**To: design team. Subject: kick-off, tow tractor for glasshouses**

Several builders of glasshouse transport systems want to buy a wire-guided electric tow tractor and sell it with their own crate trolleys and floor wires. Today growers' staff push those trains by hand. The tractor follows the wire alone, and a seated rider can also drive it. We plan 80 a year.

**Work**
- Train of 1,600 kg. Trolley drag is 1 to 1.4% of weight, and aisles fall up to 1%.
- Rider 100 kg. Drawbar load 1,700 N.
- 24 V and 1 kW traction rating, to share the buyers' spares.
- 2 to 3 km/h on the wire, at least 4 km/h by hand.
- Wire bends down to 2 m radius.
- Four hours' towing per charge, refilled from 230 V within 12 hours.

**Fits**
- The wire carries 1 A at 7.3 kHz.
- The first trolley's frame takes two M12 bolts, 100 mm apart, about 205 mm above the floor.
- At most 900 mm wide, and 1,500 mm long without the coupling bar.
- At most 260 kg, for the buyers' tail lifts.
- The rider's feet, and anything fitted there, no higher than 330 mm.

**Safety**
- From 3 km/h with the full train on wet concrete, it stops within 2.5 m.
- It must not tip with a rider at any speed and lock the controls allow.
- One person can push it, uncoupled, when it is dead.
- ISO 3691-4, ISO 13857 for moving parts, IEC 62485-3 for charging.

The air is humid, floors are wet, and spray is normal. The buyers' fitters carry ordinary hand tools.

**Money.** Works cost below €7,500, and one-off tooling below €10,000.

We have our own sheet-metal, welding, machining, gear-cutting and plastics-printing shops. Outside suppliers offer castings, forgings, mouldings, extrusions, pressings, heat treatment, coating and electronics.

## Design

### What the train asks of the tyres

At 1.4% drag and a 1% climb, train and tractor need (1,600 + 230) × 9.81 × 0.024 = 431 N at the tyres, or 454 N with a rider. I estimate that 63% of the tractor's weight stands on the rear axle while it tows. On wet concrete at 0.4 friction that gives 230 × 9.81 × 0.63 × 0.4 = 570 N, so rear drive works without ballast.

The second case is stopping, because the train pushes. The third is a rider turning hard on a narrow vehicle.

### Three wheels, driven at the back

| Choice | Taken | Weighed | Why it loses |
|---|---|---|---|
| Driven wheels | both rear | one front wheel, driven and steered | at 260 kg with 37% on it: 377 N wet, under the 438 N needed |
| Rear axle | differential | solid axle | on a 2 m bend the two paths differ by 710/2,000 = 36% |
| Front | one wheel | two wheels | needs a steering linkage and a pivot to stay on uneven floor |
| Reduction | spur gears | worm | resists being pushed when dead |
| Front wheel | 200 mm | 250 mm | lifts the foot switch from 295 to 345 mm |
| Gear case | sand cast | die cast | the dies would exceed the tooling budget |

The wheelbase is 610 mm. The batteries sit under the rider, between the axles, which keeps the vehicle short and the front wheel loaded under tow.

### Traction: 32:1 and still pushable

The motor gives 4.4 N·m at 2,150 rpm. Two spur stages, 14:84 and 15:80, make 32:1. At 95% efficiency that is 133 N·m at the axle, or 682 N on 390 mm tyres, at 4.9 km/h.

- **Teeth.** At the motor's 11 N·m peak the layshaft carries 66 N·m, so its 15 mm pitch radius sees 4.4 kN. Over a 24 mm face at module 2, with a form factor of 2.5, that is 230 MPa. A notch factor of 1.7 makes it 390, against about 860 for case-hardened 16MnCr5; the flanks see 1,280 against 1,500.
- **Half shafts.** Each takes 165 N·m at peak. The 17.4 mm neck sees 160 MPa in torsion, so they are 42CrMo4, which yields in shear at about 430.
- **Wheel bearings.** A double-row 3205 stands beside each hub and carries a wheel load of about 1 kN, which acts 43 mm outboard of it.

A spring-applied brake on the motor's tail holds 4 N·m, which is 4 × 32 / 0.195 = 656 N at the tyres. A latching hand lever releases it for pushing, and its switch blocks driving.

### Steering under a low deck

Wheel, fork, bearings, sprocket and angle sensor must all stack below the deck. The wheel ends at 200 mm and the sensor at 275 mm. The deck's underside is at 278 mm.

There is no height for a motor above the stem, so a 60 W worm gearmotor hangs behind it and drives through a 15:45 chain. It gives 10 × 3 × 0.95 = 28.5 N·m. Turning on the spot with a rider needs about 1,420 N × 0.7 × 21 mm = 21 N·m. The worm holds the wheel without a brake. On a dead tractor it would also keep the wheel at its last angle, so the motor's tail ends in a 10 mm hexagon under a push-on cap. A socket turns the wheel through 25° in 25 / 360 × 3 × 50 = 10.4 turns. At the 57 N·m peak the chain pulls 57 / 0.068 = 840 N, a tenth of an 06B's strength.

Two 7205 bearings, back to back, carry the stem. A 27 mm hexagon nut sets them, because a round locknut would need a hook spanner; a tab washer locks it. An 800 N side force at the floor bends its 25 mm section to 112 MPa, a third of S355's yield; its weld to the crown is still to be calculated. Pins stop the fork at 30°, 5° beyond the working range.

### Seeing the wire, and stopping

Two coils 76 mm apart ride on the fork in a plastic housing, 92 mm above the floor. Their difference steers, and their sum shows when the wire is lost. The model has only their bare board; the coils must be added.

From 3 km/h the motor brakes on a 400 N ramp. At worst a 1% fall cancels 1% of trolley drag, so neither counts. The rotor counts as about 100 kg, so the distance is 1,930 × 0.833² / (2 × 400) = 1.67 m, plus 0.2 s of reaction: about 1.85 m, or 1.93 m with a rider. Braking unloads the rear axle, which I estimate leaves 470 N of wet grip, enough for the ramp. The obstacle sensor starts the stop at 2.4 m, which covers that distance. The pneumatic bumper edge is the last resort.

At full speed and 60° of lock, sideways acceleration would be 1.36² / 0.352 = 5.3 m/s². I estimate tipping at 2.9. The pins therefore stand at 30°, where full speed gives 1.36² × tan 30° / 0.61 = 1.8 m/s². Within them the board ties steering angle to speed and keeps it to 1 m/s². Shunting takes more room for it: the tightest radius is 0.61 / tan 25° = 1.3 m, where 60° would give 0.35 m. An emergency stop adds 656 / (330 + 100) = 1.5 m/s² of braking, which tips like 1.5 × 355 / 610 = 0.9 m/s² sideways.

### A box that is also the seat's base

Two 98 Ah gel batteries share a sheet-steel box with the electrics, behind a welded partition. The charger gives 8 A, of which 2 A counts for gas: 0.055 × 12 × 2 × 28 = 37 cm² of vent. Each row of 14 slots has 43 cm².

The electrics face a louvred side door. Above its opening 43 mm of wall remains. Half the rider in the middle of that 332 mm span gives 490 × 332 / 4 / 585 = 70 MPa.

### Materials and processes at 80 a year

| Pieces | Material | Process and what it asks |
|---|---|---|
| Rails, hoops, nose and bumper tubes | S235 | sawn or bent, welded; one coating for the whole frame |
| Steering and floor plates | S355 | laser, tapped, edges milled |
| Battery box, lid, covers, control box | S235 sheet | laser and bend; open corners or welded seams |
| Box door; deck | DC01; 5052 | punched, with louvres or tread formed in the same press |
| Fork | S355 crown and stem, S235 cheeks | laser and turning, then welded |
| Head tube | S235 | turned and screwed on, so no weld draws its seats |
| Gear case halves | A356 | sand cast: 6 mm walls, 2° draft, seats machined |
| Shafts, gear wheels, cross pin | 16MnCr5 | turned, gears hobbed, hardened, ground |
| Differential case; hubs, sprockets, steering nut | C45 | turned, the nut from hexagon bar |
| Half shafts | 42CrMo4 | turned, hobbed, induction hardened |
| Axle tubes, flanges, housings | S355 | sawn and turned, welded, then bored in line |
| Hitch and drawbar | S235, pin C45 | laser, welded clevis |
| Guide housing and lid | ASA | printed; no mould |
| Electric panel, sensor bridge | 5052 | laser; the bridge is also bent |
| Flap under the control box; holder tube | PP; PVC | bent hot; sawn pipe |

Motor, brake, gearmotor, controller, safety relay, wheels, bearings, bevel gears, seat, charger and every sensor except the wire's are bought. The cost limit decides this split: nothing needs an injection mould or a casting die.

### Hitch

The drawbar swings on a 20 mm pin but is bolted rigidly to the first trolley, so there is no second joint to fold when the train pushes. At 1,700 N the hitch plate bends 34 mm below its crossmember: 58,500 / 3,763 = 16 MPa.

### Cables and hoses

The battery leads reach the electrics through grommets in the partition. The console cable runs inside one hoop leg, with a plug at each end. The guide cable flexes with the fork, so it is a constant-flex type. An air hose joins the bumper edge to its pressure switch.

### Assembly and service

1. Weld and coat the frame. Fit the steering head, fork and front wheel.
2. Hang the gearmotor from below and close the chain through a window in the floor plate.
3. Lay all three gear shafts into one case half in mesh, close the case, add tubes, motor and brake, and bolt it up under the rails.
4. Fit the box, then the panel through its side, the rear wheels, door and batteries.
5. Fit deck, lid and seat, then the bench-wired control box.

The lid lifts off with the seat. The rear battery lifts straight out, and the front one must then move back 40 mm on its way up.

### Check against the brief

| Target | Verdict |
|---|---|
| Width 900, length 1,500 mm | met: 800 and 1,336 |
| 260 kg | met by estimate: 230; to be weighed |
| Feet 330 mm | met: 295 over the foot switch |
| 1,600 kg train | met on rated torque: 682 N against 454 with a rider; wet grip to be tested |
| 24 V, 1 kW; 4 km/h by hand | met: 4.9 km/h |
| 2 to 3 km/h on the wire | met on straights; missed in bends: 1.1 km/h beyond 10° of steering |
| 100 kg rider, 1,700 N drawbar | 70 MPa in the box wall and 16 MPa in the hitch plate, against 235; the rest of both load paths to be tested |
| 2 m bends | met by the steering: 20° gives 1.7 m; the hitch angle with the buyers' trolleys to be tested |
| Four hours, 12 h charge | on the level at 2.5 km/h: 251 N × 0.69 m/s / 0.7 + 85 W for controls = about 333 W; 64 Ah usable is 1.54 kWh, or 4.6 h new and 4 h at 87% of capacity, so the batteries must be changed by then; refilling takes 8 h at 8 A plus topping; to be tested |
| Stop in 2.5 m | 1.85 m calculated, 1.93 with a rider; to be tested |
| No tipping | with an emergency stop, 1.9 m/s² within the board's limit, against an estimated 2.9; 2.7 at the pins and full speed is too close, so the centre of gravity must be measured and the pins or top speed set by it; to be tested |
| Pushed when dead | brake releases by hand; the front wheel keeps its angle until a socket on the steering motor's tail turns it; effort to be tested |
| Wire and trolley interfaces | bolts met: 13 mm holes 100 mm apart, 205 mm up; wire reading to be tested |
| Humidity and spray | seals, a lacquered guide board and downward louvres; to be tested |
| Ordinary hand tools | met for covers, batteries, road wheels and the steering nut, which takes a 27 mm socket |
| ISO 13857, IEC 62485-3 | chain guarded; reach to the tyres and the swinging fork not yet checked, and guards to be drawn where it falls short; vents 43 against 37 cm²; installation to be tested |
| ISO 3691-4 | to be assessed; the infrared sensor's safety level is not established |
| €7,500 and €10,000 | not costed, so every piece and pattern must be priced before release; sand casting, printing, folded sheet and bought units serve them |

Besides the margin against tipping, two weak spots remain. Bends are slow, because the train pushes the tail sideways there. The question to the buyers is whether 1.1 km/h will do, or whether their trolleys can carry overrun brakes. If the obstacle sensor misses something, the bumper edge touches it long before the train has stopped. A safety laser scanner of performance level d must replace the infrared sensor; its place and height have to be worked out, and it will eat into the €7,500.

The model that follows has neither the scanner nor the guide coils. They must be drawn in, and the buyers' answer on bends in hand, before I release the design.

design.py (build123d, millimetres) builds the pieces and their assembly, and ends with product, the parts list, where each made piece names the folder of its shop programs. Its other words: bodies: what moves as one, the first standing still; joins: how the copies of a body hold; joints: a tree, each at 0 in the pose drawn; couples: gears, screws, belts and cables; rolls: how it runs on the floor; cables: drawn only; order: each copy with the way it comes from, and how far; show: about six seconds of the product at work; along: threaded on before the wire is fixed; carries: the load of its use; yearly: how many are made in a year; spec: the ratings, loads, sizes and flows of such a product; drives: what moves each axis; tools: tool points with their payload. Part 1 of 4:

FILE: design.py
"""Wire-guided three-wheel tow tractor for glasshouse crate trains. x across, -y forward, z up; origin under the rear axle."""
import math
from functools import cache

from build123d import *


# ---------------------------------------------------------------- stock and standards
T_LIGHT, T_BOX, T_MID, T_PLATE, T_HEAVY, T_STEER, T_CROWN, T_HITCH = 1.52, 1.9, 3.04, 4.76, 6.35, 7.94, 9.53, 12.7
T_LID, T_FLAP = 2.66, 0.8  # steel, polypropylene
T_SEAL, SEAL_GAP = 3, 2  # closed-cell EPDM foam as cut, and as its cover squeezes it
BEND_R = {T_FLAP: 2, T_LIGHT: 2, T_BOX: 2, T_LID: 3, T_MID: 4}
PITCH = {3: 0.5, 4: 0.7, 5: 0.8, 6: 1, 8: 1.25, 10: 1.5}
CLEAR = {3: 3.4, 4: 4.5, 5: 5.5, 6: 6.6, 8: 9, 10: 11}
CLINCH = {3: (4.2, 6.3), 4: (5.4, 7.9), 5: (6.4, 8.7)}  # hole, body
BEARINGS = {"6005": (25, 47, 12), "6007": (35, 62, 14), "6202": (15, 35, 11), "6204": (20, 47, 14), "7205": (25, 52, 15), "3205": (25, 52, 20.6)}
LEAD_IN = 0.5
EDGE_BREAK = 0.3  # on cut edges that a hand meets
TIGHT = 0.011  # k5 seat under a bearing's turning ring
SEAT_UNDER = 0.01  # M7 seat round an outer ring
SEAT_OVER = 0.012  # H7 seat in the transaxle: the bearings are pressed onto their shafts, and slide into it
END_PLAY = 0.3  # behind the outer rings in the gear half, so that closing the case loads no bearing
PANEL_HOLE, PANEL_THREAD = 22.3, 22  # IEC 60947-5-1 panel hole

# ---------------------------------------------------------------- axes
TYRE_D, TYRE_W, TRACK = 390, 90, 710
AXLE_Z = TYRE_D / 2
STEER_Y, STEER_RANGE, STEER_STOP = -610, 25, 30
FRONT_D, FRONT_W = 200, 60
HITCH_Y, HITCH_RANGE = 230, 84  # the drawbar works within 60 and swings on to a tyre

# ---------------------------------------------------------------- welded frame
AXLE_TUBE_D, AXLE_TUBE_WALL = 50.8, 6.35
RAIL, RAIL_WALL, RAIL_R = 38.1, 3, 4
BRACKET_Z = AXLE_Z + AXLE_TUBE_D / 2
PAD_Z = BRACKET_Z + T_HEAVY
RAIL_BOTTOM = PAD_Z + T_HITCH
RAIL_Z, RAIL_TOP = RAIL_BOTTOM + RAIL / 2, RAIL_BOTTOM + RAIL
HOOP_D, HOOP_WALL, HOOP_X, HOOP_R, RAKE = 42.4, 2.6, 170, 100, 22
RAIL_X = HOOP_X + HOOP_D / 2 + RAIL / 2
RAIL_FRONT, RAIL_REAR = -775, 150
CROSS_L, CROSS_Y = 2 * RAIL_X - RAIL, (-730, RAIL_REAR - RAIL / 2)
HOOP_START, HOOP_FOOT_Z, HOOP_FOOT, HOOP_LEG = CROSS_Y[0] - RAIL / 2, 255.5, 72, 778
HOOP_PORTS, HOOP_PORT_D, CROSS_PORT_D = [(165, 0), (513, 40)], 20, 25  # cable ways in the back of one leg: height from the knee, degrees inward
REAR_HOOP_R, REAR_HOOP_Y, REAR_HOOP_LEG = 125, -35, 765
NOSE_D, NOSE_WALL, NOSE_Y, NOSE_Z, NOSE_END = 33.7, 2.6, RAIL_FRONT, 249, -100
NOSE_R = RAIL_X + RAIL / 2 + NOSE_D / 2
GUARD_D, GUARD_WALL, GUARD_DROP = 26.9, 2.3, 38  # the bumper rail lies against the nose rail, this many degrees below it
GUARD_R = NOSE_R + (NOSE_D + GUARD_D) / 2 * math.cos(math.radians(GUARD_DROP))
GUARD_Z = NOSE_Z - (NOSE_D + GUARD_D) / 2 * math.sin(math.radians(GUARD_DROP))
PLATE_HALF, STEER_PLATE_Z, FLOOR_TOP = 222, RAIL_BOTTOM - T_STEER, RAIL_TOP + T_HEAVY
PAD_W, PAD_L, PAD_PITCH, GUSSET_X = 50, 130, 90, 18
SHELF_HALF, SHELF_Y, SHELF_Z, SHELF_LIP, SHELF_SCREWS = 303, (-96, 40), 445, 30, (-200, 0, 200)
BAR_S, BAR_N, BAR_H, BAR_LIP = 124, 4, 80, 24  # sensor bar, up the hoop from its knee and ahead of its plane
BAR_DIP, BAR_EAR = 6, 42  # its face looks this many degrees below level; an ear lies against each leg
CHAIN_HATCH = (140, 88)  # a window in the floor plate, over the motor's sprocket; the plate ahead of it keeps fingers from the chain (ISO 13857)

# ---------------------------------------------------------------- box, lid, seat, deck
BOX_W, BOX_L, BOX_Y, BOX_TOP = 566, 386, -295, 711
FOOT_D, FOOT_H = 40, 9
BOX_Z = FLOOR_TOP + FOOT_H
BOX_FEET = [(x, BOX_Y + y) for y in (-170, 170) for x in (-RAIL_X, RAIL_X)]
LID_T, LID_LIP, LID_GAP = T_LID, 18, 3
LOCK_Z, LOCK_D, CAM_Y, CAM_W, CAM_L, CATCH_X, CATCH_GAP = 665, 19, 20, 16, 36, 30, 1.5
REAR_LOCK_X = 225  # a second lock, beside the batteries' way out
# Slots in the back. Charging at 8 A, the batteries' bay needs 37 cm2 below and above (IEC 62485-3); each of its rows has 43
VENT, VENT_PITCH = (40, 8), 24
VENT_ROWS = [(-64, 350, 14), (-64, 672, 14)]  # x and z of the middle, slots
DOOR_SIZE, DOOR_Z, DOOR_LAP, DOOR_STEPS = (376, 334), 523, 22, 3  # the electrics' door in the far side; it comes off past the tyre
LOUVRE, LOUVRES = (70, 14, 6), [(x, y) for x in (-90, 0, 90) for y in (-122, -100, 100, 122)]  # length, width and height; places on the door
STRAP_W, STRAP_H, STRAP_L, STRAP_Y, SEAT_BOLT_X, SEAT_INSERT = 31.75, 12.7, 520, (-355, -175), 110, 16
SEAT_Z, SEAT_WALL = BOX_TOP + LID_T + STRAP_H, 6
# y and z of the shell's middle line from the box's centre and the straps' tops, half width, depth of the dish
SEAT_ROWS = [(-186, -4, 130, 4), (-175, 9, 160, 6), (-152, 18, 180, 9), (-112, 21, 195, 13), (-58, 17, 205, 20), (2, 14, 210, 28), (60, 15, 210, 34),
             (112, 28, 207, 38), (150, 60, 202, 39), (170, 108, 195, 37), (182, 165, 188, 34), (193, 225, 180, 30), (205, 285, 172, 26),
             (215, 335, 166, 21), (221, 368, 160, 17), (225, 388, 149, 13), (227, 399, 128, 9)]
LUMBAR_W, LUMBAR_H, LUMBAR_Z = 196, 56, 114
DECK_HALF, DECK_Y, DECK_LIP, DECK_LUG = 220, (-832, -492), 40, 26
DECK_SCREWS = [(side * (CROSS_L - DECK_LUG) / 2, y) for y in (-685, -525) for side in (-1, 1)]
TREAD_L, TREAD_W, TREAD_H, TREAD_PITCH, TREAD_COUNT = 18, 4, 1.2, 30, (13, 9)
PEDAL, PEDAL_SIZE, PEDAL_SCREWS, PEDAL_LEAD = (-80, -648), (70, 96, 14), [(-24, 0), (24, 0)], (-22, -20)
COVER_HALF, COVER_Z = 268, 294
HOLDER_D, HOLDER_WALL, HOLDER_L, HOLDER_Y, HOLDER_TIES = 88.9, 3, 612, -22, (640, 905)
HOLDER_X = -REAR_HOOP_R - math.sqrt(((HOLDER_D + HOOP_D) / 2) ** 2 - (HOLDER_Y - REAR_HOOP_Y) ** 2)
CHARGER, CHARGER_SIZE, CHARGER_HOLES = (-268, -30), (56, 96, 190), [(-14, -30), (-14, 30)]
CHARGER_RIMS, CHARGER_RIM = (120, 180), (2, 10)  # heights; how far each stands out, and how high it is
INLET_Z, INLET_D, INLET_L = 45, 32, 12  # the sealed mains inlet in its back

# ---------------------------------------------------------------- control box
CONSOLE_S, CONSOLE_H, CONSOLE_N, CONSOLE_DEPTH = 574, 186, 8, (150, 215)  # up the hoop, behind its plane; depth below and above
CONSOLE_SKEW = 12  # top and bottom lie this much flatter than square to the face
TAB_X, SHIM_T = HOOP_X - HOOP_D / 2 - T_MID, 2  # the box goes in between its tabs with this much room a side; shims of 1 to 3 fill it
CONSOLE_HALF = TAB_X - SHIM_T
COVER_SIZE, COVER_LAP, COVER_STEPS = (268, 186), 18, 2  # the cover on its back
CONSOLE_SCREWS = [(30, CONSOLE_H / 2 + s) for s in (-43, 43)]
TAB_SIZE = (56, 130)
CONTROLS = {"stop": (10, 55), "mode": (-72, 55), "key": (-80, 150), "start": (0, 150), "stick": (80, 150)}  # the rear three
HORN_GLAND, MAIN_GLAND, CONSOLE_STRIP = (-120, 40), (120, 36), (0, 78)  # in its bottom
CARD_W, CARD_H, CARD_N, CARD_LIP, CARD_PITCH = 210, 140, 140, 26, 150
HORN_AT, EYE_AT, EYE_PITCH, SONAR_AT = (-108, 48), (42, 36), 86, (118, 58)
LEG_TIES = (216, 574)

# ---------------------------------------------------------------- steering
FORK_GAP, FORK_TOP, FORK_L, FORK_TAIL, FORK_NOSE, NOSE_W, TAIL_W = 84, 213, 70, 85, 75, 60, 24
HEAD_Z, HEAD_D, HEAD_WEB, HEAD_FLANGE, HEAD_PCD = 215, 66, 4, (100, 8), 84
HEAD_H = 2 * BEARINGS["7205"][2] + HEAD_WEB
SPROCKET_Z, SPROCKET_H, STEM_HEX, STEM_THREAD, STEM_TOP = HEAD_Z + HEAD_H, 8, 21, 20, 265.5
TAB_T, TAB_W, TAB_R = 1, 4, 8.5  # DIN 5406 MB4: thickness, width of the inner tab, radius of its tip
LOCKNUT = 27, 6  # across its flats, height
MAGNET, MAGNET_TOP, CARRIER_POCKET = (6, 3), STEM_TOP + 1, (13, 7)
CHAIN_PITCH, ROLLER_D, TOOTH_W, CHAIN_LINKS, STEM_TEETH, MOTOR_TEETH = 9.525, 6.35, 5.3, 76, 45, 15  # ISO 606 06B
CHAIN_Z, CHAIN_SPAN = SPROCKET_Z + SPROCKET_H - TOOTH_W / 2, 214
GEARMOTOR_Y, GEARMOTOR_SCREWS = STEER_Y + CHAIN_SPAN, [(x, y) for x in (-42, 42) for y in (-22, 22)]
GEARMOTOR_Z, CHAIN_TAKE_UP = STEER_PLATE_Z - T_PLATE, 8
MOTOR_PLATE_SCREWS, MOTOR_PLATE_EDGE = [(x, y) for x in (-62, 62) for y in (-30, 70)], 14
FENCE_X, FENCE_Y, FENCE_PORT = 84, (CROSS_Y[0] + RAIL / 2 - STEER_Y, CHAIN_SPAN + 50), -88  # the chain guard, about the steering axis
OILING_SLOT, FENCE_PORT_D = (70, 8), 14  # the slot passes an oil can's spout, and no finger (ISO 13857)
PINION_Z, PINION_BORE = RAIL_BOTTOM - 1, 12
STOP_R, STOP_D = 75, 14
STOP_ANGLE = STEER_STOP + math.degrees(math.asin((TAIL_W + STOP_D) / 2 / STOP_R))
STOPS = [(s * STOP_R * math.sin(math.radians(STOP_ANGLE)), STOP_R * math.cos(math.radians(STOP_ANGLE))) for s in (-1, 1)]
BRIDGE_X, BRIDGE_TOP, BRIDGE_SCREW, ANGLE_PITCH = 78, 268.6, 91, 46
GUIDE_Y, GUIDE_Z, GUIDE_SIZE, GUIDE_WALL, GUIDE_TAB = -112, 120, (128, 54, 28), 3, [(-14, -60), (14, -60)]
GUIDE_CENTRE = GUIDE_Y - 10 - GUIDE_SIZE[1] / 2
GUIDE_SCREWS = [(x, y) for x in (-58, 58) for y in (-21, 21)]
GUIDE_HANGERS, GUIDE_BOSS = [(-20, 16), (20, 16)], (7.2, 13)
GUIDE_BOARD, GUIDE_POSTS, GUIDE_POST_H, COIL_PITCH, BOARD_T = (104, 44), [(-38, -15), (38, -15)], 10, 76, 1.6
GUIDE_PORT, GUIDE_PLUG = (150, 20), (0, -6)

# ---------------------------------------------------------------- transaxle
# Its own frame: z along the axle from the split of the case, x toward the motor.
SPLIT_X, AXLE_TILT = -45, 10
FIRST_M, INPUT_TEETH, FIRST_TEETH, FINAL_M, LAY_TEETH, FINAL_TEETH, SHIFT, BACKLASH = 1.5, 14, 84, 2, 15, 80, 0.3, 0.1
LAY_X = FINAL_M * (LAY_TEETH + FINAL_TEETH) / 2
INPUT_X = LAY_X + FIRST_M * (INPUT_TEETH + FIRST_TEETH) / 2
RATIO = FIRST_TEETH / INPUT_TEETH * FINAL_TEETH / LAY_TEETH
INPUT_FACE, FIRST_FACE, LAY_FACE, FINAL_FACE = (-36, -18), (-35, -19), (-14, 14), (-12, 12)
GEAR_FLOOR, MOTOR_FLOOR, BELL_FLOOR, BELL_R, CASE_WALL, DRAFT = 38, 18, 66, 54, 6, 2
GEAR_END, BELL_END, MOTOR_FACE, TUBE_PILOT = 66, 94, 47, 47
AXLE_SEAL, INPUT_SEAL, SEAL_W, SEAL_LEAD = 52, 40, 7, 1.2  # DIN 3760 seats, with a lead-in of 30 degrees
AXLE_SEAL_BACK, INPUT_SEAL_BACK = 5.5, 7  # their shoulders, from the outer face
NOSE_CONE = (22.4, 20)  # DIN 3760 lead-in on the input shaft: diameter at the tip, degrees
INPUT_BOSS_R, WEEP_D, WEEP_Z = 44, 4, MOTOR_FACE - 4  # a hole drains the room between the input seal and the motor
ROOM = [(0, 86), (LAY_X, 69), (INPUT_X, 36)]  # the gear room: centres and radii
LUG_R, LUG_H, LUG_OUT, LUG_SPOT, LUG_SINK, CASE_TAP, DOWEL_D = 9, 16, 12.5, 11, 1.6, 15, 6
LUG_MOUTH = 7  # countersink where the lugs' holes come out of the motor half
LUG_ANGLES = [(0, (82, 131, 180, 229, 278)), (1, (72, 288)), (2, (0, 63, 297))]
DOWEL_ANGLES, DOWEL_L, DOWEL_OUT = [(0, (155, 254))], 35, 20  # the dowels lead the gear half before its seats meet the bearings
JACK_ANGLES = [(0, (106,)), (2, (328,))]  # M6 holes for parting the halves
BREATHER, DRAIN, PLUG_FACE, PLUG_L, PLUG_RING = (35, -62), (15, 70), 52, 14, 1
TUBE_PCD, TUBE_SCREWS, FLANGE_D, FLANGE_T, TUBE_SOCKET = 84, 6, 100, 12, 6
MOTOR_D, MOTOR_L, MOTOR_PCD, MOTOR_SPIGOT, MOTOR_SHAFT = 140, 168, 120, 35, 14
BRAKE_D, BRAKE_L, BRAKE_PCD, ENCODER_PITCH = 100, 42, 86, 58
RING_D, RING_Z, RING_H, RING_SCREW, RING_SCREW_L = 30, 7, 8, 4, 8  # the encoder's ring: diameter, middle, height; its set screw
RELEASE_Z, RELEASE_L, RELEASE_RANGE, YOKE_R, YOKE_T, YOKE_PIN = 28, 150, 12, 54, 4, 8  # the brake's hand lever
BEVEL_M, SIDE_TEETH, PLANET_TEETH, BEVEL_FACE, SIDE_BACK, PLANET_BACK, THRUST_T = 3, 16, 10, 9, 20, 27, 1
DIFF_D, DIFF_Z, DIFF_L, DIFF_POCKET, DIFF_POCKET_R, SIDE_HUB, CROSS_PIN_D, PIN_SCREW_X, PIN_GROOVE = 96, 10, 51, (56.2, 54), 10, 30, 12, 38, (9, 6.8)
DIFF_CENTRE = DIFF_Z + THRUST_T + SIDE_BACK
OIL_WINDOW_D, OIL_WINDOW_Z, OIL_FLAT = 20, DIFF_CENTRE + 5, (12.7, 52, CROSS_PIN_D / 2 - 0.5)  # the flat: width of the cut, length, height over the pin's axis
DIFF_SCREWS = [(x, y) for x in (-16, 16) for y in (-36, 36)]
DIFF_TAP, LIGHT_HOLES, LIGHT_PCD, LIGHT_D = 17, 6, 122, 18
SPLINE_M, SPLINE_TEETH, SPLINE_ANGLE, SPLINE_L, SPLINE_NECK = 1, 20, 25, 22, 12
SHAFT_BAR, SHAFT_GAP = 31.75, 8  # the bar is the 3205's shoulder
HUB_FACE, HUB_D, HUB_T, HUB_PCD, HUB_PILOT, RIM_T = 350, 124, 12, 100, 60, 4  # wheel face: 4 x M10 on 100, pilot 60
HUB_IN, HUB_OUT, SHAFT_END, HOUSING_X, HOUSING_D = 322, 370, 394, (272, 328), 66
WHEEL_BEARING_X = HUB_IN - BEARINGS["3205"][2]
TUBE_START = {-1: GEAR_END - SPLIT_X, 1: BELL_END + SPLIT_X}  # from the middle of the vehicle, on each side
SHAFT_START = {side: side * (SPLIT_X + DIFF_CENTRE) + SHAFT_GAP for side in (-1, 1)}

# ---------------------------------------------------------------- hitch
HITCH_Z, HITCH_SIZE, HITCH_BOLTS = 216, (140, 110), [(x, y) for x in (-52, 52) for y in (-37, 4)]
CLEVIS_Y = RAIL_REAR + 2 * T_HITCH
JAW_W, JAW_Z, PIN_D, PIN_L, CLIP_HOLE = 64, (186, 224), 20, 66, 54
DRAWBAR_L, DRAWBAR_W, DRAWBAR_EYE = 380, 50, 23  # a trolley of any width on its foot clears the tyres to 70 degrees
DRAWBAR_FOOT, DRAWBAR_PITCH, DRAWBAR_HOLE = 140, 100, 13  # two M12 into the first trolley's frame

# ---------------------------------------------------------------- batteries and electrics
BATTERY, BATTERY_X, BATTERY_GAP, POLE = (330, 175, 220), -30, 7, (125, 50)
TRAY_Z, TRAY_LIP = BOX_Z + T_BOX, 25
BATTERY_Z = TRAY_Z + T_BOX
RODS, ROD_L = [(BATTERY_X + x, BOX_Y) for x in (-110, 110)], 260
GROMMETS, GROMMET_HOLE = [(165, y) for y in (BOX_Y - 117, BOX_Y - 63, BOX_Y + 50, BOX_Y + 105)], 32
CHARGE_PORT, CHARGE_LEAD, LEAD_DROP, LOFT = (250, 500), 6, 80, BOX_TOP - 22  # the charger's lead runs behind the box, straight into the electrics' bay
PARTITION_X = BATTERY_X + BATTERY[0] / 2 + BEND_R[T_BOX] + T_BOX
PARTITION_GAP = 2  # under the lid, which lies on the rim; a strip of 3 mm foam tape closes it and is not drawn
PARTITION_PORTS, PARTITION_HOLE = [(BOX_Y - 60, LOFT), (BOX_Y + 132, LOFT)], 18  # plus, minus
STANDOFF_D, STANDOFF_L = 8.7, 14  # self-clinching, M6
PANEL_SIZE, PANEL_X = (326, 284), PARTITION_X + STANDOFF_L + T_HEAVY  # it faces the door, and passes through its opening
PANEL_SCREWS = [(x, y) for x in (-154, 154) for y in (-133, 133)]
# middle on the panel, screw size, screws about the middle
CONTACTOR_HOLES, STRIP_HOLES = [(-36, 0), (36, 0)], [(0, -37), (0, 37)]
UNITS = {"controller": ((66, -78), 5, [(x, y) for x in (-72, 72) for y in (-52, 52)]),
         "first contactor": ((-4, 112), 4, CONTACTOR_HOLES), "second contactor": ((-4, 40), 4, CONTACTOR_HOLES),
         "fuse": ((54, 82), 4, [(0, -50), (0, 50)]), "plug": ((120, 86), 4, [(-32, 0), (32, 0)]), "relay": ((-124, 62), 4, [(0, -54), (0, 54)]),
         "converter": ((-68, 92), 4, [(0, -36), (0, 36)]), "pressure": ((-122, -20), 4, [(-30, 0), (30, 0)]), "strip": ((-68, 4), 4, STRIP_HOLES)}
BOARD_AT, BOARD_SIZE, BOARD_HOLES, BOARD_POST = (-82, -86), (130, 90), [(x, y) for x in (-60, 60) for y in (-40, 40)], 8
BOARD_PLUGS = {"motor": (-44, -36), "angle": (-24, -37), "guide": (-6, -37), "console": (20, -37),
               "supply": (-44, 36), "controller": (-25, 37), "safety": (-5, 37), "converter": (13, 37), "obstacle": (28, 37), "sonar": (45, 37)}

UP = (Align.CENTER, Align.CENTER, Align.MIN)
DOWN = (Align.CENTER, Align.CENTER, Align.MAX)


# ================================================================ helpers
def polar(radius, angle, centre=(0, 0)):
    return centre[0] + radius * math.cos(math.radians(angle)), centre[1] + radius * math.sin(math.radians(angle))


def ring(pcd, count, start=0, centre=(0, 0)):
    return [polar(pcd / 2, start + 360 * k / count, centre) for k in range(count)]


def border(size, lap, steps):
    """Screws along the middle of a cover's lap, in so many steps a side."""
    spread = lambda span, k: (span - lap) * (k / steps - 0.5)
    return [(spread(size[0], i), spread(size[1], j)) for i in range(steps + 1) for j in range(steps + 1) if {i, j} & {0, steps}]


def strip(points, t, plane):
    """Section of a folded sheet: the points run along one face, the metal lies to their left."""
    points = [Vector(p) for p in points]
    ways = [(b - a).normalized() for a, b in zip(points, points[1:])]
    left = [Vector(-w.Y, w.X) for w in ways]
    other = [p + (a + b) * (t / (1 + a.dot(b))) for p, a, b in zip(points, left[:1] + left, left + left[-1:])]
    with BuildSketch(plane) as section:
        Polygon(*points, *other[::-1], align=None)
        for p, q, a, b in zip(points[1:], other[1:], ways, ways[1:]):
            outside, inside = (p, q) if a.cross(b).Z > 0 else (q, p)
            fillet(section.vertices().sort_by_distance(inside)[0], BEND_R[t])
            fillet(section.vertices().sort_by_distance(outside)[0], BEND_R[t] + t)
    return section.sketch


def stepped(start, steps, bore=False, cones=()):
    """(radius, z) along a shaft or bore from its steps (diameter, end), with a lead-in on each edge that stands out; the steps at the heights in cones slope at 45 degrees."""
    sizes = [None, *(d for d, _ in steps), None]
    way, points = (1 if bore else -1), []
    for (d, end), before, after in zip(steps, sizes, sizes[2:]):
        for z, beside, inward in ((start, before, 1), (end, after, -1)):
            proud = beside is None or way * (beside - d) > 4 * LEAD_IN
            edge = [(d / 2, z + inward * abs(beside - d) / 2)] if z in cones else [(d / 2 + way * LEAD_IN, z), (d / 2, z + inward * LEAD_IN)]
            points += edge[::inward] if proud else [(d / 2, z)]
        start = end
    return points


def half_section(outside, inside=None):
    """Half the section of a turned piece about z."""
    inside = inside or [(0, outside[0][1]), (0, outside[-1][1])]
    with BuildSketch(Plane.XZ) as section:
        Polygon(*outside, *inside[::-1], align=None)
    return section.sketch


def through(points, d, plane=Plane.XY, depth=None):
    """Holes square to a plane, right through or to a depth on both sides of it."""
    with Locations(*[plane.location * Pos(*p) for p in points]):
        Cylinder(d / 2, 2 * (depth or 1000), mode=Mode.SUBTRACT)


def drill_point(d):
    return d / 2 / math.tan(math.radians(59))


def tap_drill(size):
    return round(size - PITCH[size] + 0.001, 1)


def tapped(points, size, depth, plane):
    """Blind tapped holes into the face that the plane lies on; the core hole goes three pitches deeper."""
    core, floor = tap_drill(size) / 2, -depth - 3 * PITCH[size]
    cutter = half_section([(core, floor), (core, -depth), (size / 2, -depth), (size / 2, 0)], [(0, floor - drill_point(2 * core)), (0, 0)])
    hole = Solid.revolve(cutter.face(), 360, Axis.Z)
    with Locations(*[plane.location * Pos(*p) for p in points]):
        add(hole, mode=Mode.SUBTRACT)


def under(z):
    """The underside at height z, with x and y kept for points that are symmetric about x."""
    return Plane((0, 0, z), x_dir=(1, 0, 0), z_dir=(0, 0, -1))


def flank(module, teeth, shift, thinner, pressure, low, high, count=6):
    """(radius, half the tooth's angle in degrees) up an involute flank."""
    pitch, alpha = module * teeth / 2, math.radians(pressure)
    base = pitch * math.cos(alpha)
    involute = lambda a: math.tan(a) - a
    half = (module * (math.pi / 2 + 2 * shift * math.tan(alpha)) - thinner) / (2 * pitch) + involute(alpha)
    first = max(low, base)
    radii = [first + (high - first) * (k / (count - 1)) ** 1.5 for k in range(count)]
    return [(r, math.degrees(half - involute(math.acos(min(base / r, 1))))) for r in radii]


def tip_d(module, teeth, shift=0):
    return module * (teeth + 2 + 2 * shift)


def tooth_gaps(module, teeth, shift, z, pressure=20):
    """The gaps of a hobbed wheel at height z; a tooth stands on x."""
    root, tip = module * (teeth / 2 - 1.25 + shift), tip_d(module, teeth, shift) / 2
    side = [(r, 180 / teeth - a) for r, a in flank(module, teeth, shift, BACKLASH, pressure, root, tip + 0.1)]
    foot = [(root, side[0][1])] if side[0][0] > root + 0.01 else []
    with BuildSketch() as gap:
        with BuildLine():
            for way in (1, -1):
                Spline(*[polar(r, way * a) for r, a in side])
                if foot:
                    Line(polar(root, way * side[0][1]), polar(side[0][0], way * side[0][1]))
            for r, a in ((foot or side)[0], side[-1]):
                ThreePointArc(polar(r, -a), (r, 0), polar(r, a))
        make_face()
    with BuildSketch(Plane.XY.offset(z)) as gaps:
        with PolarLocations(0, teeth, 180 / teeth):
            add(gap.sketch)
    return gaps.sketch


SPLINE_D = tip_d(SPLINE_M, SPLINE_TEETH)
SPLINE_BORE = SPLINE_M * (SPLINE_TEETH - 2)
SPLINE_SIDE = flank(SPLINE_M, SPLINE_TEETH, 0, -0.05, SPLINE_ANGLE, SPLINE_BORE / 2 + 0.1, SPLINE_D / 2 + 0.1, 4)
SPLINE_HOLE = [polar(r, 360 * k / SPLINE_TEETH + way * a) for k in range(SPLINE_TEETH) for way in (-1, 1) for r, a in SPLINE_SIDE[::-way]]


def spline_hole():
    with BuildSketch() as hole:
        Polygon(*SPLINE_HOLE, align=None)
    return hole.sketch


def keyseat(width, length, middle, floor):
    """A closed keyseat along z, facing +x (DIN 6885 A)."""
    with BuildSketch(Plane((floor, 0, middle), x_dir=(0, 0, 1), z_dir=(1, 0, 0))) as seat:
        SlotOverall(length, width)
    return seat.sketch


def keyway(width, reach, z):
    """A keyway in a bore, toward +x (DIN 6885)."""
    with BuildSketch(Plane.XY.offset(z)) as way:
        Rectangle(reach, width, align=(Align.MIN, Align.CENTER))
    return way.sketch


def tube_end(d, wall, plane):
    with BuildSketch(plane) as end:
        Circle(d / 2)
        Circle(d / 2 - wall, mode=Mode.SUBTRACT)
    return end.sketch


def box_tube(w, h, wall, r, plane):
    with BuildSketch(plane) as end:
        RectangleRounded(w, h, r)
        RectangleRounded(w - 2 * wall, h - 2 * wall, r - wall, mode=Mode.SUBTRACT)
    return end.sketch


def opening(size, lap, plane):
    """The window under a cover of this size."""
    with BuildSketch(plane) as window:
        RectangleRounded(size[0] - 2 * lap, size[1] - 2 * lap, lap / 2)
    return window.sketch


def brush(sheet, t, edge):
    """Breaks the cut edges of a sheet piece that is too large for the tumbler; edge = 0 leaves it as cut."""
    if edge:
        narrow = lambda face: 2 * face.area < t * sum(e.length for e in face.edges())
        skin = set(sheet.faces().filter_by(narrow, reverse=True).edges())
        chamfer([e for e in sheet.faces().filter_by(narrow).edges() if e in skin and not e.is_closed], edge)


def cover_plate(size, lap, t, screws, size_of_screws):
    with BuildPart() as plate:
        with BuildSketch():
            RectangleRounded(*size, lap / 2)
        extrude(amount=t)
        through(screws, CLEAR[size_of_screws])
    return plate.part


def cover_seal(size, lap, screws, size_of_screws):
    with BuildPart() as seal:
        add(cover_plate(size, lap, T_SEAL, screws, size_of_screws))
        extrude(opening(size, lap, Plane.XY), T_SEAL, mode=Mode.SUBTRACT)
    return seal.part


def revolved(outside, inside=None):
    with BuildPart() as part:
        revolve(half_section(outside, inside), Axis.Z)
    return part.part


# ================================================================ welded frame
def make_chassis_rail():
    with BuildPart() as rail:
        extrude(box_tube(RAIL, RAIL, RAIL_WALL, RAIL_R, Plane.XZ.offset(-RAIL_REAR)), RAIL_REAR - RAIL_FRONT)
        top, bottom = Plane.XY.offset(RAIL / 2), Plane.XY.offset(-RAIL / 2)
        through([(0, y) for _, y in BOX_FEET[::2]], CLEAR[8], top, 5)
        through([(0, -PAD_PITCH / 2), (0, PAD_PITCH / 2)], 12, bottom, 5)
    return rail.part


def make_crossmember():
    with BuildPart() as member:
        extrude(box_tube(RAIL, RAIL, RAIL_WALL, RAIL_R, Plane.YZ), CROSS_L / 2, both=True)
        through([(HOOP_X, 0)], CROSS_PORT_D, Plane.XZ)  # cable way into the hoop's leg, and vent
    return member.part


KNEE = Vector(0, -HOOP_FOOT - HOOP_R * math.cos(math.radians(RAKE)), HOOP_R * (1 + math.sin(math.radians(RAKE))))
UP_HOOP = Vector(0, math.sin(math.radians(RAKE)), math.cos(math.radians(RAKE)))
HOOP_FACE = Plane(KNEE, x_dir=(1, 0, 0), z_dir=Vector(1, 0, 0).cross(UP_HOOP))  # x across, y up the legs, z forward
PORT_PLANES = [Plane(HOOP_FACE.location * Pos(HOOP_X, s, 0) * Rot(0, 180 + inward, 0)) for s, inward in HOOP_PORTS]  # on the leg's axis, z out through the port


def make_front_hoop():
    with BuildPart() as hoop:
        with BuildLine() as path:
            for side in (-1, 1):
                x = Vector(side * HOOP_X, 0, 0)
                Line(x, x + (0, -HOOP_FOOT, 0))
                TangentArc(x + (0, -HOOP_FOOT, 0), x + KNEE, tangent=(0, -1, 0))
                leg = Line(x + KNEE, x + KNEE + UP_HOOP * HOOP_LEG)
                crown = KNEE + UP_HOOP * (HOOP_LEG + HOOP_R)
                TangentArc(leg @ 1, crown + (side * (HOOP_X - HOOP_R), 0, 0), tangent=UP_HOOP)
            Line(crown - (HOOP_X - HOOP_R, 0, 0), crown + (HOOP_X - HOOP_R, 0, 0))
        sweep(tube_end(HOOP_D, HOOP_WALL, Plane.XZ.shift_origin((-HOOP_X, 0, 0))), path.wire())
        for port in PORT_PLANES:
            through([(0, 0)], HOOP_PORT_D, port.offset(HOOP_D / 2), 8)
    return hoop.part


def bow(d, wall, radius, leg):
    """A U of tube in the xy plane: the half circle about the origin toward -y, the legs toward +y."""
    with BuildPart() as tube:
        with BuildLine() as path:
            Line((-radius, leg), (-radius, 0))
            ThreePointArc((-radius, 0), (0, -radius), (radius, 0))
            Line((radius, 0), (radius, leg))
        sweep(tube_end(d, wall, Plane((-radius, leg, 0), z_dir=(0, -1, 0))), path.wire())
    return tube.part


REAR_HOOP_BOW = (HOOP_D, HOOP_WALL, REAR_HOOP_R, REAR_HOOP_LEG)
NOSE_BOW = (NOSE_D, NOSE_WALL, NOSE_R, NOSE_END - NOSE_Y)
GUARD_BOW = (GUARD_D, GUARD_WALL, GUARD_R, NOSE_END - NOSE_Y)


def make_rear_hoop():
    return bow(*REAR_HOOP_BOW)


def make_nose_rail():
    return bow(*NOSE_BOW)


def make_bumper_rail():
    return bow(*GUARD_BOW)


def make_steering_plate():
    """About the steering axis"""
    front, waist, rear, tail = HOOP_START - STEER_Y, 100, CHAIN_SPAN + MOTOR_PLATE_SCREWS[-1][1] + MOTOR_PLATE_EDGE, FENCE_X + 6
    with BuildPart() as plate:
        with BuildSketch() as outline:
            Polygon((-PLATE_HALF, front), (PLATE_HALF, front), (PLATE_HALF, waist), (tail, waist + 60), (tail, rear), (-tail, rear), (-tail, waist + 60), (-PLATE_HALF, waist), align=None)
            fillet(outline.vertices().filter_by(lambda v: v.Y > 0), 12)
            Circle(HEAD_D / 2 + 0.15, mode=Mode.SUBTRACT)
            with Locations((0, CHAIN_SPAN)):
                RectangleRounded(98, 58 + CHAIN_TAKE_UP, 6, mode=Mode.SUBTRACT)  # the gearmotor comes out downward with its sprocket
        extrude(amount=T_STEER)
        through([(x, CHAIN_SPAN + y) for x, y in MOTOR_PLATE_SCREWS], 6)
        through(HEAD_SCREWS, CLEAR[6])
        through(STOPS, 10.2)
        through([GUIDE_PORT], 12)
        through([(0, -BRIDGE_SCREW), (0, BRIDGE_SCREW)], 5)
    return plate.part


def make_chain_guard():
    """Half of the wall round the chain. It also bears the deck, clear of the angle sensor"""
    with BuildPart() as guard:
        extrude(strip([(FENCE_X, FENCE_Y[0]), (FENCE_X, FENCE_Y[1]), (0, FENCE_Y[1])], T_MID, Plane.XY), RAIL / 2, both=True)
        through([(FENCE_PORT, 0)], FENCE_PORT_D, Plane.YZ)
        with BuildSketch(Plane.YZ):
            with Locations((CHAIN_SPAN - OILING_SLOT[0] / 2, 0)):
                SlotOverall(*OILING_SLOT)
        extrude(amount=FENCE_X, mode=Mode.SUBTRACT)
    return guard.part


def make_deck_lug():
    with BuildPart() as lug:
        with BuildSketch():
            RectangleRounded(DECK_LUG, DECK_LUG, 3)
        extrude(amount=T_HEAVY)
        through([(0, 0)], 6)
    return lug.part


def make_floor_plate():
    """About the middle of the rear axle"""
    front = BOX_Y - BOX_L / 2
    with BuildPart() as plate:
        with BuildSketch():
            with Locations((0, (front + RAIL_REAR - 8) / 2)):
                RectangleRounded(2 * PLATE_HALF, RAIL_REAR - 8 - front, 6)
            with Locations((0, GEARMOTOR_Y)):
                RectangleRounded(*CHAIN_HATCH, 20, mode=Mode.SUBTRACT)
            with Locations((-142, BOX_Y - 93), (142, BOX_Y - 93)):
                RectangleRounded(92, 108, 12, mode=Mode.SUBTRACT)
            with Locations((142, BOX_Y + 77)):
                RectangleRounded(92, 108, 12, mode=Mode.SUBTRACT)
            with Locations((-40, BOX_Y + 77)):
                RectangleRounded(200, 90, 30, mode=Mode.SUBTRACT)
            with Locations((SPLIT_X - 10, 8)):
                RectangleRounded(76, 160, 12, mode=Mode.SUBTRACT)
        extrude(amount=T_HEAVY)
        through([(-REAR_HOOP_R, REAR_HOOP_Y), (REAR_HOOP_R, REAR_HOOP_Y)], HOOP_D + 0.4)
        through(BOX_FEET + RODS, 6)
    return plate.part


def axle_plate(t, hole):
    with BuildPart() as plate:
        with BuildSketch():
            RectangleRounded(PAD_W, PAD_L, 5)
        extrude(amount=t)
        through([(0, -PAD_PITCH / 2), (0, PAD_PITCH / 2)], hole)
    return plate.part


def make_axle_pad():
    return axle_plate(T_HITCH, 10)


def hitch_plate(hole):
    with BuildPart() as plate:
        with BuildSketch():
            RectangleRounded(*HITCH_SIZE, 8)
        extrude(amount=T_HITCH)
        through(HITCH_BOLTS, hole)
    return plate.part


def make_hitch_plate():
    return hitch_plate(10)


def make_shelf(edge=EDGE_BREAK):
    with BuildPart() as shelf:
        extrude(strip([(SHELF_Y[1], -SHELF_LIP), (SHELF_Y[1], 0), (SHELF_Y[0], 0)], T_MID, Plane.YZ), SHELF_HALF, both=True)
        with Locations((-SHELF_HALF, SHELF_Y[1]), (SHELF_HALF, SHELF_Y[1])):
            Box(2 * (SHELF_HALF - COVER_HALF + 8), 20, 100, mode=Mode.SUBTRACT)
        fillet(shelf.edges().filter_by(Axis.Z).filter_by(lambda e: abs(e.center().X) > SHELF_HALF - 1), 8)
        with BuildSketch():
            with Locations(*[(x, REAR_HOOP_Y - 40) for x in (-REAR_HOOP_R, REAR_HOOP_R)]):
                SlotCenterToCenter(80, HOOP_D + 0.2, rotation=90)
        extrude(amount=-T_MID, mode=Mode.SUBTRACT)
        through([(CHARGER[0] + x, CHARGER[1] + y) for x, y in CHARGER_HOLES], CLEAR[5], depth=T_MID + 1)
        through([(x, -20) for x in SHELF_SCREWS], CLINCH[5][0], Plane.XZ.offset(-SHELF_Y[1]), T_MID + 1)
        brush(shelf, T_MID, edge)
    return shelf.part


def make_sensor_bar():
    """Face at z = 0, lip toward +z along y = 0. The ears cross the raked legs, so that the sensors look along the floor."""
    half, corner = HOOP_X - HOOP_D / 2, BEND_R[T_MID] + T_MID + 0.5
    with BuildPart() as bar:
        extrude(strip([(0, BAR_LIP), (0, -T_MID), (BAR_H, -T_MID)], T_MID, Plane.YZ), half - corner, both=True)
        extrude(strip([(half, -BAR_EAR), (half, 0), (-half, 0), (-half, -BAR_EAR)], T_MID, Plane.XZ.offset(-corner)), BAR_H - corner, dir=(0, 1, 0))
        fillet(bar.edges().filter_by(Axis.X).group_by(Axis.Z)[0], 6)
        through([HORN_AT], CLEAR[8])
        through([(EYE_AT[0] + x, EYE_AT[1]) for x in (-EYE_PITCH / 2, EYE_PITCH / 2)], CLEAR[4])
        through([EYE_AT], 10)
        through([SONAR_AT], 18.3)
    return bar.part


def make_console_tab():
    """x back from the control box's face, y up its side."""
    with BuildPart() as tab:
        with BuildSketch():
            with Locations((TAB_SIZE[0] / 2 - CONSOLE_N - 5, CONSOLE_H / 2)):
                RectangleRounded(*TAB_SIZE, 5)
        extrude(amount=T_MID)
        through(CONSOLE_SCREWS, CLEAR[5])
    return tab.part


HEAD_SCREWS = ring(HEAD_PCD, 6)
HEAD_TUBE = (stepped(0, [(HEAD_D, STEER_PLATE_Z - HEAD_Z - HEAD_FLANGE[1]), (HEAD_FLANGE[0], STEER_PLATE_Z - HEAD_Z), (HEAD_D, HEAD_H)]),
             stepped(0, [(52 - SEAT_UNDER, (HEAD_H - HEAD_WEB) / 2), (45, (HEAD_H + HEAD_WEB) / 2), (52 - SEAT_UNDER, HEAD_H)], bore=True))  # seats for two 7205, back to back
STOP_PIN = (stepped(FORK_TOP - T_CROWN - STEER_PLATE_Z, [(STOP_D, 0), (10, T_STEER - 1)]), None)  # welded round its shoulder


def make_head_tube():
    """Screwed under the steering plate, so that no weld draws its seats"""
    with BuildPart() as tube:
        revolve(half_section(*HEAD_TUBE), Axis.Z)
        through(HEAD_SCREWS, 6)
    return tube.part


def make_stop_pin():
    return revolved(*STOP_PIN)


# ================================================================ box, lid and covers
BOX_H = BOX_TOP - BOX_Z
DOOR_SCREWS = border(DOOR_SIZE, DOOR_LAP, DOOR_STEPS)


def make_box_wall(edge=EDGE_BREAK):
    """Front and both sides in one fold."""
    x, y = BOX_W / 2, BOX_L / 2
    with BuildPart() as wall:
        extrude(strip([(-x, y), (-x, -y), (x, -y), (x, y)], T_BOX, Plane.XY), BOX_H, dir=(0, 0, 1))
        through([(0, LOCK_Z - BOX_Z)], LOCK_D + 0.3, Plane.XZ.offset(y), 5)  # the lock's flats and their like in the hole are left out
        door = Plane.YZ.offset(x).shift_origin((x, 0, DOOR_Z - BOX_Z))
        extrude(opening(DOOR_SIZE, DOOR_LAP, door), -T_BOX, mode=Mode.SUBTRACT)
        through(DOOR_SCREWS, CLINCH[5][0], door, 5)
        brush(wall, T_BOX, edge)
    return wall.part


def make_box_door():
    """Its louvres open downward, so air passes over the electrics and drip and spray run off; its inside at z = 0"""
    length, width, height = LOUVRE
    with BuildPart() as hood:
        with BuildSketch(Plane.YZ):
            Polygon((-width / 2, 0), (width / 2, 0), (-width / 2, height), align=None)
        extrude(amount=length / 2, both=True)
        with BuildSketch(Plane.XZ):
            Trapezoid(length, height, 45, align=(Align.CENTER, Align.MIN))
        extrude(amount=width, both=True, mode=Mode.INTERSECT)
    with BuildPart() as outside:
        add(hood.part)
        lip = outside.faces().sort_by(Axis.Y)[0].edges().sort_by(Axis.Z)[1:]
        chamfer(lip, EDGE_BREAK)
    with BuildPart() as door:
        add(cover_plate(DOOR_SIZE, DOOR_LAP, T_BOX, DOOR_SCREWS, 5))
        brush(door, T_BOX, EDGE_BREAK)
        for form, z, mode in ((outside, T_BOX, Mode.ADD), (hood, 0, Mode.SUBTRACT)):
            with Locations(*[(x, y, z) for x, y in LOUVRES]):
                add(form.part, mode=mode)
    return door.part


def make_door_seal():
    """Self-adhesive"""
    return cover_seal(DOOR_SIZE, DOOR_LAP, DOOR_SCREWS, 5)


def make_box_floor(edge=EDGE_BREAK):
    """Floor and back, welded in between the sides"""
    y = BOX_L / 2
    with BuildPart() as floor:
        extrude(strip([(T_BOX - y, 0), (y, 0), (y, BOX_H)], T_BOX, Plane.YZ), BOX_W / 2 - T_BOX, both=True)
        fillet(floor.edges().filter_by(Axis.Z).group_by(Axis.Y)[0], BEND_R[T_BOX])
        through([(px, py - BOX_Y) for px, py in BOX_FEET + RODS], CLEAR[6], depth=5)
        through([(px, py - BOX_Y) for px, py in GROMMETS], GROMMET_HOLE, depth=5)
        through([(CHARGE_PORT[0], CHARGE_PORT[1] - BOX_Z)], 12.5, Plane.XZ.offset(-y), 5)
        through([(REAR_LOCK_X, LOCK_Z - BOX_Z)], LOCK_D + 0.3, Plane.XZ.offset(-y), 5)
        with BuildSketch(Plane.XZ.offset(-y)):
            for x, z, count in VENT_ROWS:
                with Locations((x, z - BOX_Z)):
                    with GridLocations(VENT_PITCH, 0, count, 1):
                        SlotOverall(*VENT, rotation=90)
        extrude(amount=T_BOX, mode=Mode.SUBTRACT)
        brush(floor, T_BOX, edge)
    return floor.part


def make_partition():
    """Keeps the batteries' gas from the electrics, and carries their panel. x runs back from the middle of the box, y up from its floor"""
    with BuildPart() as wall:
        with BuildSketch() as outline:
            Rectangle(BOX_L - 2 * T_BOX, BOX_TOP - TRAY_Z - PARTITION_GAP, align=(Align.CENTER, Align.MIN))
            fillet(outline.vertices().group_by(Axis.Y)[0].sort_by(Axis.X)[-1], BEND_R[T_BOX])
        extrude(amount=T_BOX)
        through([(y - BOX_Y, z - TRAY_Z) for y, z in PARTITION_PORTS], PARTITION_HOLE)
        through([(x, DOOR_Z - TRAY_Z + y) for x, y in PANEL_SCREWS], STANDOFF_D)
    return wall.part


def pan(length, width, lip, t):
    """A tray with four lips and open corners, its underside at z = 0."""
    corner = BEND_R[t] + t + 0.5
    with BuildPart() as tray:
        for plane, span, other in ((Plane.XZ, length, width), (Plane.YZ, width, length)):
            extrude(strip([(-span / 2, lip), (-span / 2, 0), (span / 2, 0), (span / 2, lip)], t, plane), other / 2 - corner, both=True)
    return tray.part


def make_lid(edge=EDGE_BREAK):
    """Drawn upside down."""
    with BuildPart() as lid:
        add(pan(BOX_W + 2 * (LID_GAP + LID_T), BOX_L + 2 * (LID_GAP + LID_T), LID_LIP, LID_T))
        through([(x, y - BOX_Y) for x in (-SEAT_BOLT_X, SEAT_BOLT_X) for y in STRAP_Y], CLEAR[6])
        brush(lid, LID_T, edge)
    return lid.part


def make_lid_catch():
    """Hangs under the lid; the lock's cam turns in over its foot"""
    drop = BOX_TOP - LOCK_Z + CAM_W / 2 + T_MID + CATCH_GAP
    with BuildPart() as catch:
        extrude(strip([(-20, -drop), (0, -drop), (0, 0), (-20, 0)], T_MID, Plane.YZ), 12, both=True)
    return catch.part


def make_seat_strap():
    with BuildPart() as strap:
        with BuildSketch(Plane.YZ):
            Rectangle(STRAP_W, STRAP_H)
        extrude(amount=STRAP_L / 2, both=True)
        through([(-SEAT_BOLT_X, 0), (SEAT_BOLT_X, 0)], CLEAR[6])
    return strap.part


SEAT_BOLTS = [(x, y - BOX_Y) for y in STRAP_Y for x in (-SEAT_BOLT_X, SEAT_BOLT_X)]


def make_seat():
    """A moulded shell, dished across, with a lumbar opening and four bosses with M6 inserts."""
    spine = [Vector(0, y, z) for y, z, _, _ in SEAT_ROWS]
    ways = [(b - a).normalized() for a, b in zip(spine, spine[1:])]
    with BuildPart() as seat:
        for point, before, after, (_, _, half, dish) in zip(spine, ways[:1] + ways, ways + ways[-1:], SEAT_ROWS):
            with BuildSketch(Plane(point, x_dir=(-1, 0, 0), z_dir=before + after)):
                with BuildLine():
                    face = [(half * f, dish * rise) for f, rise in ((-1, 1), (-0.85, 0.72), (-0.5, 0.2), (0, 0), (0.5, 0.2), (0.85, 0.72), (1, 1))]
                    top, bottom = Spline(*face), Spline(*[(x, y - SEAT_WALL) for x, y in face])
                    for end, way in ((0, -1), (1, 1)):
                        ThreePointArc(top @ end, (way * (half + SEAT_WALL / 2), dish - SEAT_WALL / 2), bottom @ end)
                make_face()
        shell = loft()
        with BuildSketch(Plane.XZ):
            with Locations((0, LUMBAR_Z)):
                RectangleRounded(LUMBAR_W, LUMBAR_H, 24)
        extrude(amount=-300, mode=Mode.SUBTRACT)
        for x, y in SEAT_BOLTS:
            post = Solid.make_cylinder(8, LUMBAR_Z, Plane((x, y, 0))) - Pos(0, 0, SEAT_WALL / 2) * shell
            add(post.solids().sort_by(Axis.Z)[0])
        through(SEAT_BOLTS, 6, depth=SEAT_INSERT)
    return seat.part


DECK_MID = sum(DECK_Y) / 2
DECK_L = DECK_Y[1] - DECK_Y[0]
DECK_NOTCH = (HOOP_D + 6, 16)  # round each foot of the hoop: width, depth into the top
*PEDAL_HOLES, PEDAL_PORT = [(PEDAL[0] + x, PEDAL[1] - DECK_MID + y) for x, y in (*PEDAL_SCREWS, PEDAL_LEAD)]

TREADS = [(x, y, 45 if (i + j) % 2 else 135) for i in range(TREAD_COUNT[0]) for j in range(TREAD_COUNT[1])
          for x, y in [(TREAD_PITCH * (i - (TREAD_COUNT[0] - 1) / 2), TREAD_PITCH * (j - (TREAD_COUNT[1] - 1) / 2))]
          if abs(x - PEDAL[0]) > PEDAL_SIZE[0] / 2 + 9 or abs(y + DECK_MID - PEDAL[1]) > PEDAL_SIZE[1] / 2 + 9
          if all(math.dist((x, y + DECK_MID), hole) > TREAD_L for hole in DECK_SCREWS)]


def make_deck(edge=EDGE_BREAK):
    """Tread plate with a lip in front; its underside at z = 0."""
    y = DECK_L / 2
    with BuildPart() as tread:
        with BuildSketch():
            Rectangle(TREAD_L + 2 * TREAD_H, TREAD_W + 2 * TREAD_H)
        extrude(amount=TREAD_H, taper=45)
    with BuildPart() as deck:
        extrude(strip([(y, T_MID), (-y, T_MID), (-y, T_MID - DECK_LIP)], T_MID, Plane.YZ), DECK_HALF, both=True)
        with Locations((-HOOP_X, -y), (HOOP_X, -y)):
            Box(DECK_NOTCH[0], 2 * DECK_NOTCH[1], 100, mode=Mode.SUBTRACT)
        through([(px, py - DECK_MID) for px, py in DECK_SCREWS], CLEAR[6])
        through(PEDAL_HOLES, CLEAR[4])
        through([PEDAL_PORT], 10)
        brush(deck, T_MID, edge)
        for z, mode in ((T_MID, Mode.ADD), (0, Mode.SUBTRACT)):
            with Locations(*[Location((px, py, z), angle) for px, py, angle in TREADS]):
                add(tread.part, mode=mode)
    return deck.part


def make_drive_cover(edge=EDGE_BREAK):
    """Closes the room under the shelf."""
    y = SHELF_Y[1] + T_MID
    with BuildPart() as cover:
        extrude(strip([(COVER_HALF, SHELF_Y[0]), (COVER_HALF, y), (-COVER_HALF, y), (-COVER_HALF, SHELF_Y[0])], T_MID, Plane.XY), SHELF_Z - T_MID - 1 - COVER_Z, dir=(0, 0, 1))
        through([(x, SHELF_Z - 20 - COVER_Z) for x in SHELF_SCREWS], CLEAR[5], Plane.XZ)
        brush(cover, T_MID, edge)
    return cover.part


BOX_FOOT = (stepped(0, [(FOOT_D, FOOT_H)]), stepped(0, [(CLEAR[6], FOOT_H)], bore=True))


def make_box_foot():
    return revolved(*BOX_FOOT)


def make_battery_tray():
    room = 2 * (BEND_R[T_BOX] + T_BOX)
    with BuildPart() as tray:
        add(pan(BATTERY[0] + room, 2 * BATTERY[1] + BATTERY_GAP + room, TRAY_LIP, T_BOX))
        through([(x - BATTERY_X, 0) for x, _ in RODS], CLEAR[6])
    return tray.part


def make_battery_clamp():
    with BuildPart() as clamp:
        extrude(strip([(-28, 22), (-28, 0), (28, 0), (28, 22)], T_MID, Plane.YZ), 150, both=True)
        through([(x - BATTERY_X, 0) for x, _ in RODS], CLEAR[6])
    return clamp.part


def unit_screws(name):
    (x, y), _, holes = UNITS[name]
    return [(x + u, y + v) for u, v in holes]


BOARD_POSTS = [(BOARD_AT[0] + x, BOARD_AT[1] + y) for x, y in BOARD_HOLES]


def make_electric_panel():
    """Carries the electrics and spreads the controller's heat; its face at z = 0"""
    with BuildPart() as panel:
        with BuildSketch():
            RectangleRounded(*PANEL_SIZE, 9)
        extrude(amount=-T_HEAVY)
        through(PANEL_SCREWS, CLEAR[6])
        through(BOARD_POSTS, 3)
        for name, (_, size, _) in UNITS.items():
            through(unit_screws(name), size)
    return panel.part


def make_holder_tube():
    with BuildPart() as tube:
        extrude(tube_end(HOLDER_D, HOLDER_WALL, Plane.XY), HOLDER_L)
    return tube.part


# ================================================================ control box: x across, y back from its face, z up the hoop
CONSOLE_INNER = CONSOLE_HALF - T_LIGHT
CONSOLE_SOLE, CONSOLE_ROOF = (Plane((0, 0, z), x_dir=(1, 0, 0), z_dir=(0, *polar(1, 90 + CONSOLE_SKEW))) for z in (0, CONSOLE_H))
CONSOLE_REAR = [polar(depth, CONSOLE_SKEW, (0, z)) for depth, z in zip(CONSOLE_DEPTH, (0, CONSOLE_H))]
CONSOLE_BACK = Plane((0, *CONSOLE_REAR[0]), x_dir=(1, 0, 0), z_dir=(0, CONSOLE_REAR[0][1] - CONSOLE_REAR[1][1], CONSOLE_REAR[1][0] - CONSOLE_REAR[0][0]))
BACK_H = math.dist(*CONSOLE_REAR)
BACK_LEAN = math.radians(CONSOLE_BACK.z_dir.get_angle(CONSOLE_ROOF.z_dir))
BACK_WINDOW = Plane((0, BACK_H / 2, 0))
COVER_SCREWS = border(COVER_SIZE, COVER_LAP, COVER_STEPS)
CARD_SCREWS = [(x, CARD_N - CARD_LIP + 9) for x in (-CARD_PITCH / 2, CARD_PITCH / 2)]
STRIP_SCREWS = [(CONSOLE_STRIP[0] + y, CONSOLE_STRIP[1] + x) for x, y in STRIP_HOLES]


def make_console_body(edge=EDGE_BREAK):
    """Face, top and bottom. Top and bottom butt against the back, and every seam is welded tight and ground flush."""
    top, bottom = (depth - T_LIGHT * (1 + more) / math.sin(BACK_LEAN) for depth, more in zip(CONSOLE_DEPTH[::-1], (math.cos(BACK_LEAN), 0)))
    with BuildPart() as body:
        extrude(strip([polar(top, CONSOLE_SKEW, (0, CONSOLE_H)), (0, CONSOLE_H), (0, 0), polar(bottom, CONSOLE_SKEW)], T_LIGHT, Plane.YZ), CONSOLE_INNER, both=True)
        fillet(body.edges().filter_by(lambda e: e.length < 2 * T_LIGHT and e.center().Y > bottom / 2), BEND_R[T_LIGHT] + 0.5)
        through([(0, CONSOLE_H / 2)], PANEL_HOLE, Plane.XZ, 5)
        through(CONTROLS.values(), PANEL_HOLE, CONSOLE_ROOF, 5)
        through([HORN_GLAND], 12.5, CONSOLE_SOLE, 5)
        through([MAIN_GLAND], 20.5, CONSOLE_SOLE, 5)
        through(STRIP_SCREWS, CLEAR[4], CONSOLE_SOLE, 5)
        through(CARD_SCREWS, CLINCH[4][0], CONSOLE_SOLE, 5)
        brush(body, T_LIGHT, edge)
    return body.part


def make_console_back(edge=EDGE_BREAK):
    """Back and both sides; the back lies at z = 0."""
    fold, slant = BEND_R[T_LIGHT] + T_LIGHT + 1, 1 / math.tan(BACK_LEAN)
    low, high = -fold * slant, BACK_H - T_LIGHT * slant
    local = lambda n, s: tuple(CONSOLE_BACK.to_local_coords(Vector(0, n, s)))[1:]
    with BuildPart() as back:
        extrude(strip([(-CONSOLE_HALF, 220), (-CONSOLE_HALF, 0), (CONSOLE_HALF, 0), (CONSOLE_HALF, 220)], T_LIGHT, Plane.XZ), 2 * BACK_H, both=True)
        with BuildSketch(Plane.YZ):
            Polygon((low, 0), (high, 0), (high, fold), (BACK_H - 2 * fold * slant, 2 * fold), local(0, CONSOLE_H), local(0, 0), (low, fold), align=None)
        extrude(amount=CONSOLE_HALF + 1, both=True, mode=Mode.INTERSECT)
        through([local(*p) for p in CONSOLE_SCREWS], CLINCH[5][0], Plane.YZ)
        extrude(opening(COVER_SIZE, COVER_LAP, BACK_WINDOW), T_LIGHT, mode=Mode.SUBTRACT)
        through(COVER_SCREWS, CLINCH[4][0], BACK_WINDOW, 3)
        brush(back, T_LIGHT, edge)
    return back.part


def make_console_cover(edge=EDGE_BREAK):
    """The back leans out over it, so no water stands on its seal"""
    with BuildPart() as cover:
        add(cover_plate(COVER_SIZE, COVER_LAP, T_LIGHT, COVER_SCREWS, 4))
        brush(cover, T_LIGHT, edge)
    return cover.part


def make_console_seal():
    """Self-adhesive"""
    return cover_seal(COVER_SIZE, COVER_LAP, COVER_SCREWS, 4)


def make_card_panel():
    """A thin plastic flap that hangs plumb under the control box and gives way to the rider's knees."""
    with BuildPart() as card:
        extrude(strip([polar(CARD_H, RAKE - CONSOLE_SKEW - 90, (CARD_N, 0)), (CARD_N, 0), (CARD_N - CARD_LIP, 0)], T_FLAP, Plane.YZ), CARD_W / 2, both=True)
        fillet(card.edges().filter_by(lambda e: e.length < 2 * T_FLAP and e.center().Z < -CARD_H / 2), 6)
        through(CARD_SCREWS, CLEAR[4], depth=3)
    return card.part


# ================================================================ steering
FORK_HALF = FORK_GAP / 2 + T_HEAVY
FORK_DROP = FORK_TOP - FRONT_D / 2


def make_fork_crown():
    """Its top at z = 0; the tail meets the stop pins, the nose carries the guide sensor."""
    with BuildPart() as crown:
        with BuildSketch():
            RectangleRounded(2 * (FORK_HALF + T_HEAVY), FORK_L, 6)
            with Locations((0, FORK_TAIL / 2)):
                RectangleRounded(TAIL_W, FORK_TAIL, 4)
            with Locations((0, -FORK_NOSE / 2)):
                RectangleRounded(NOSE_W, FORK_NOSE, 4)
        extrude(amount=-T_CROWN)
        through([(0, 0)], 25.2)
        through(GUIDE_TAB, 5)
    return crown.part
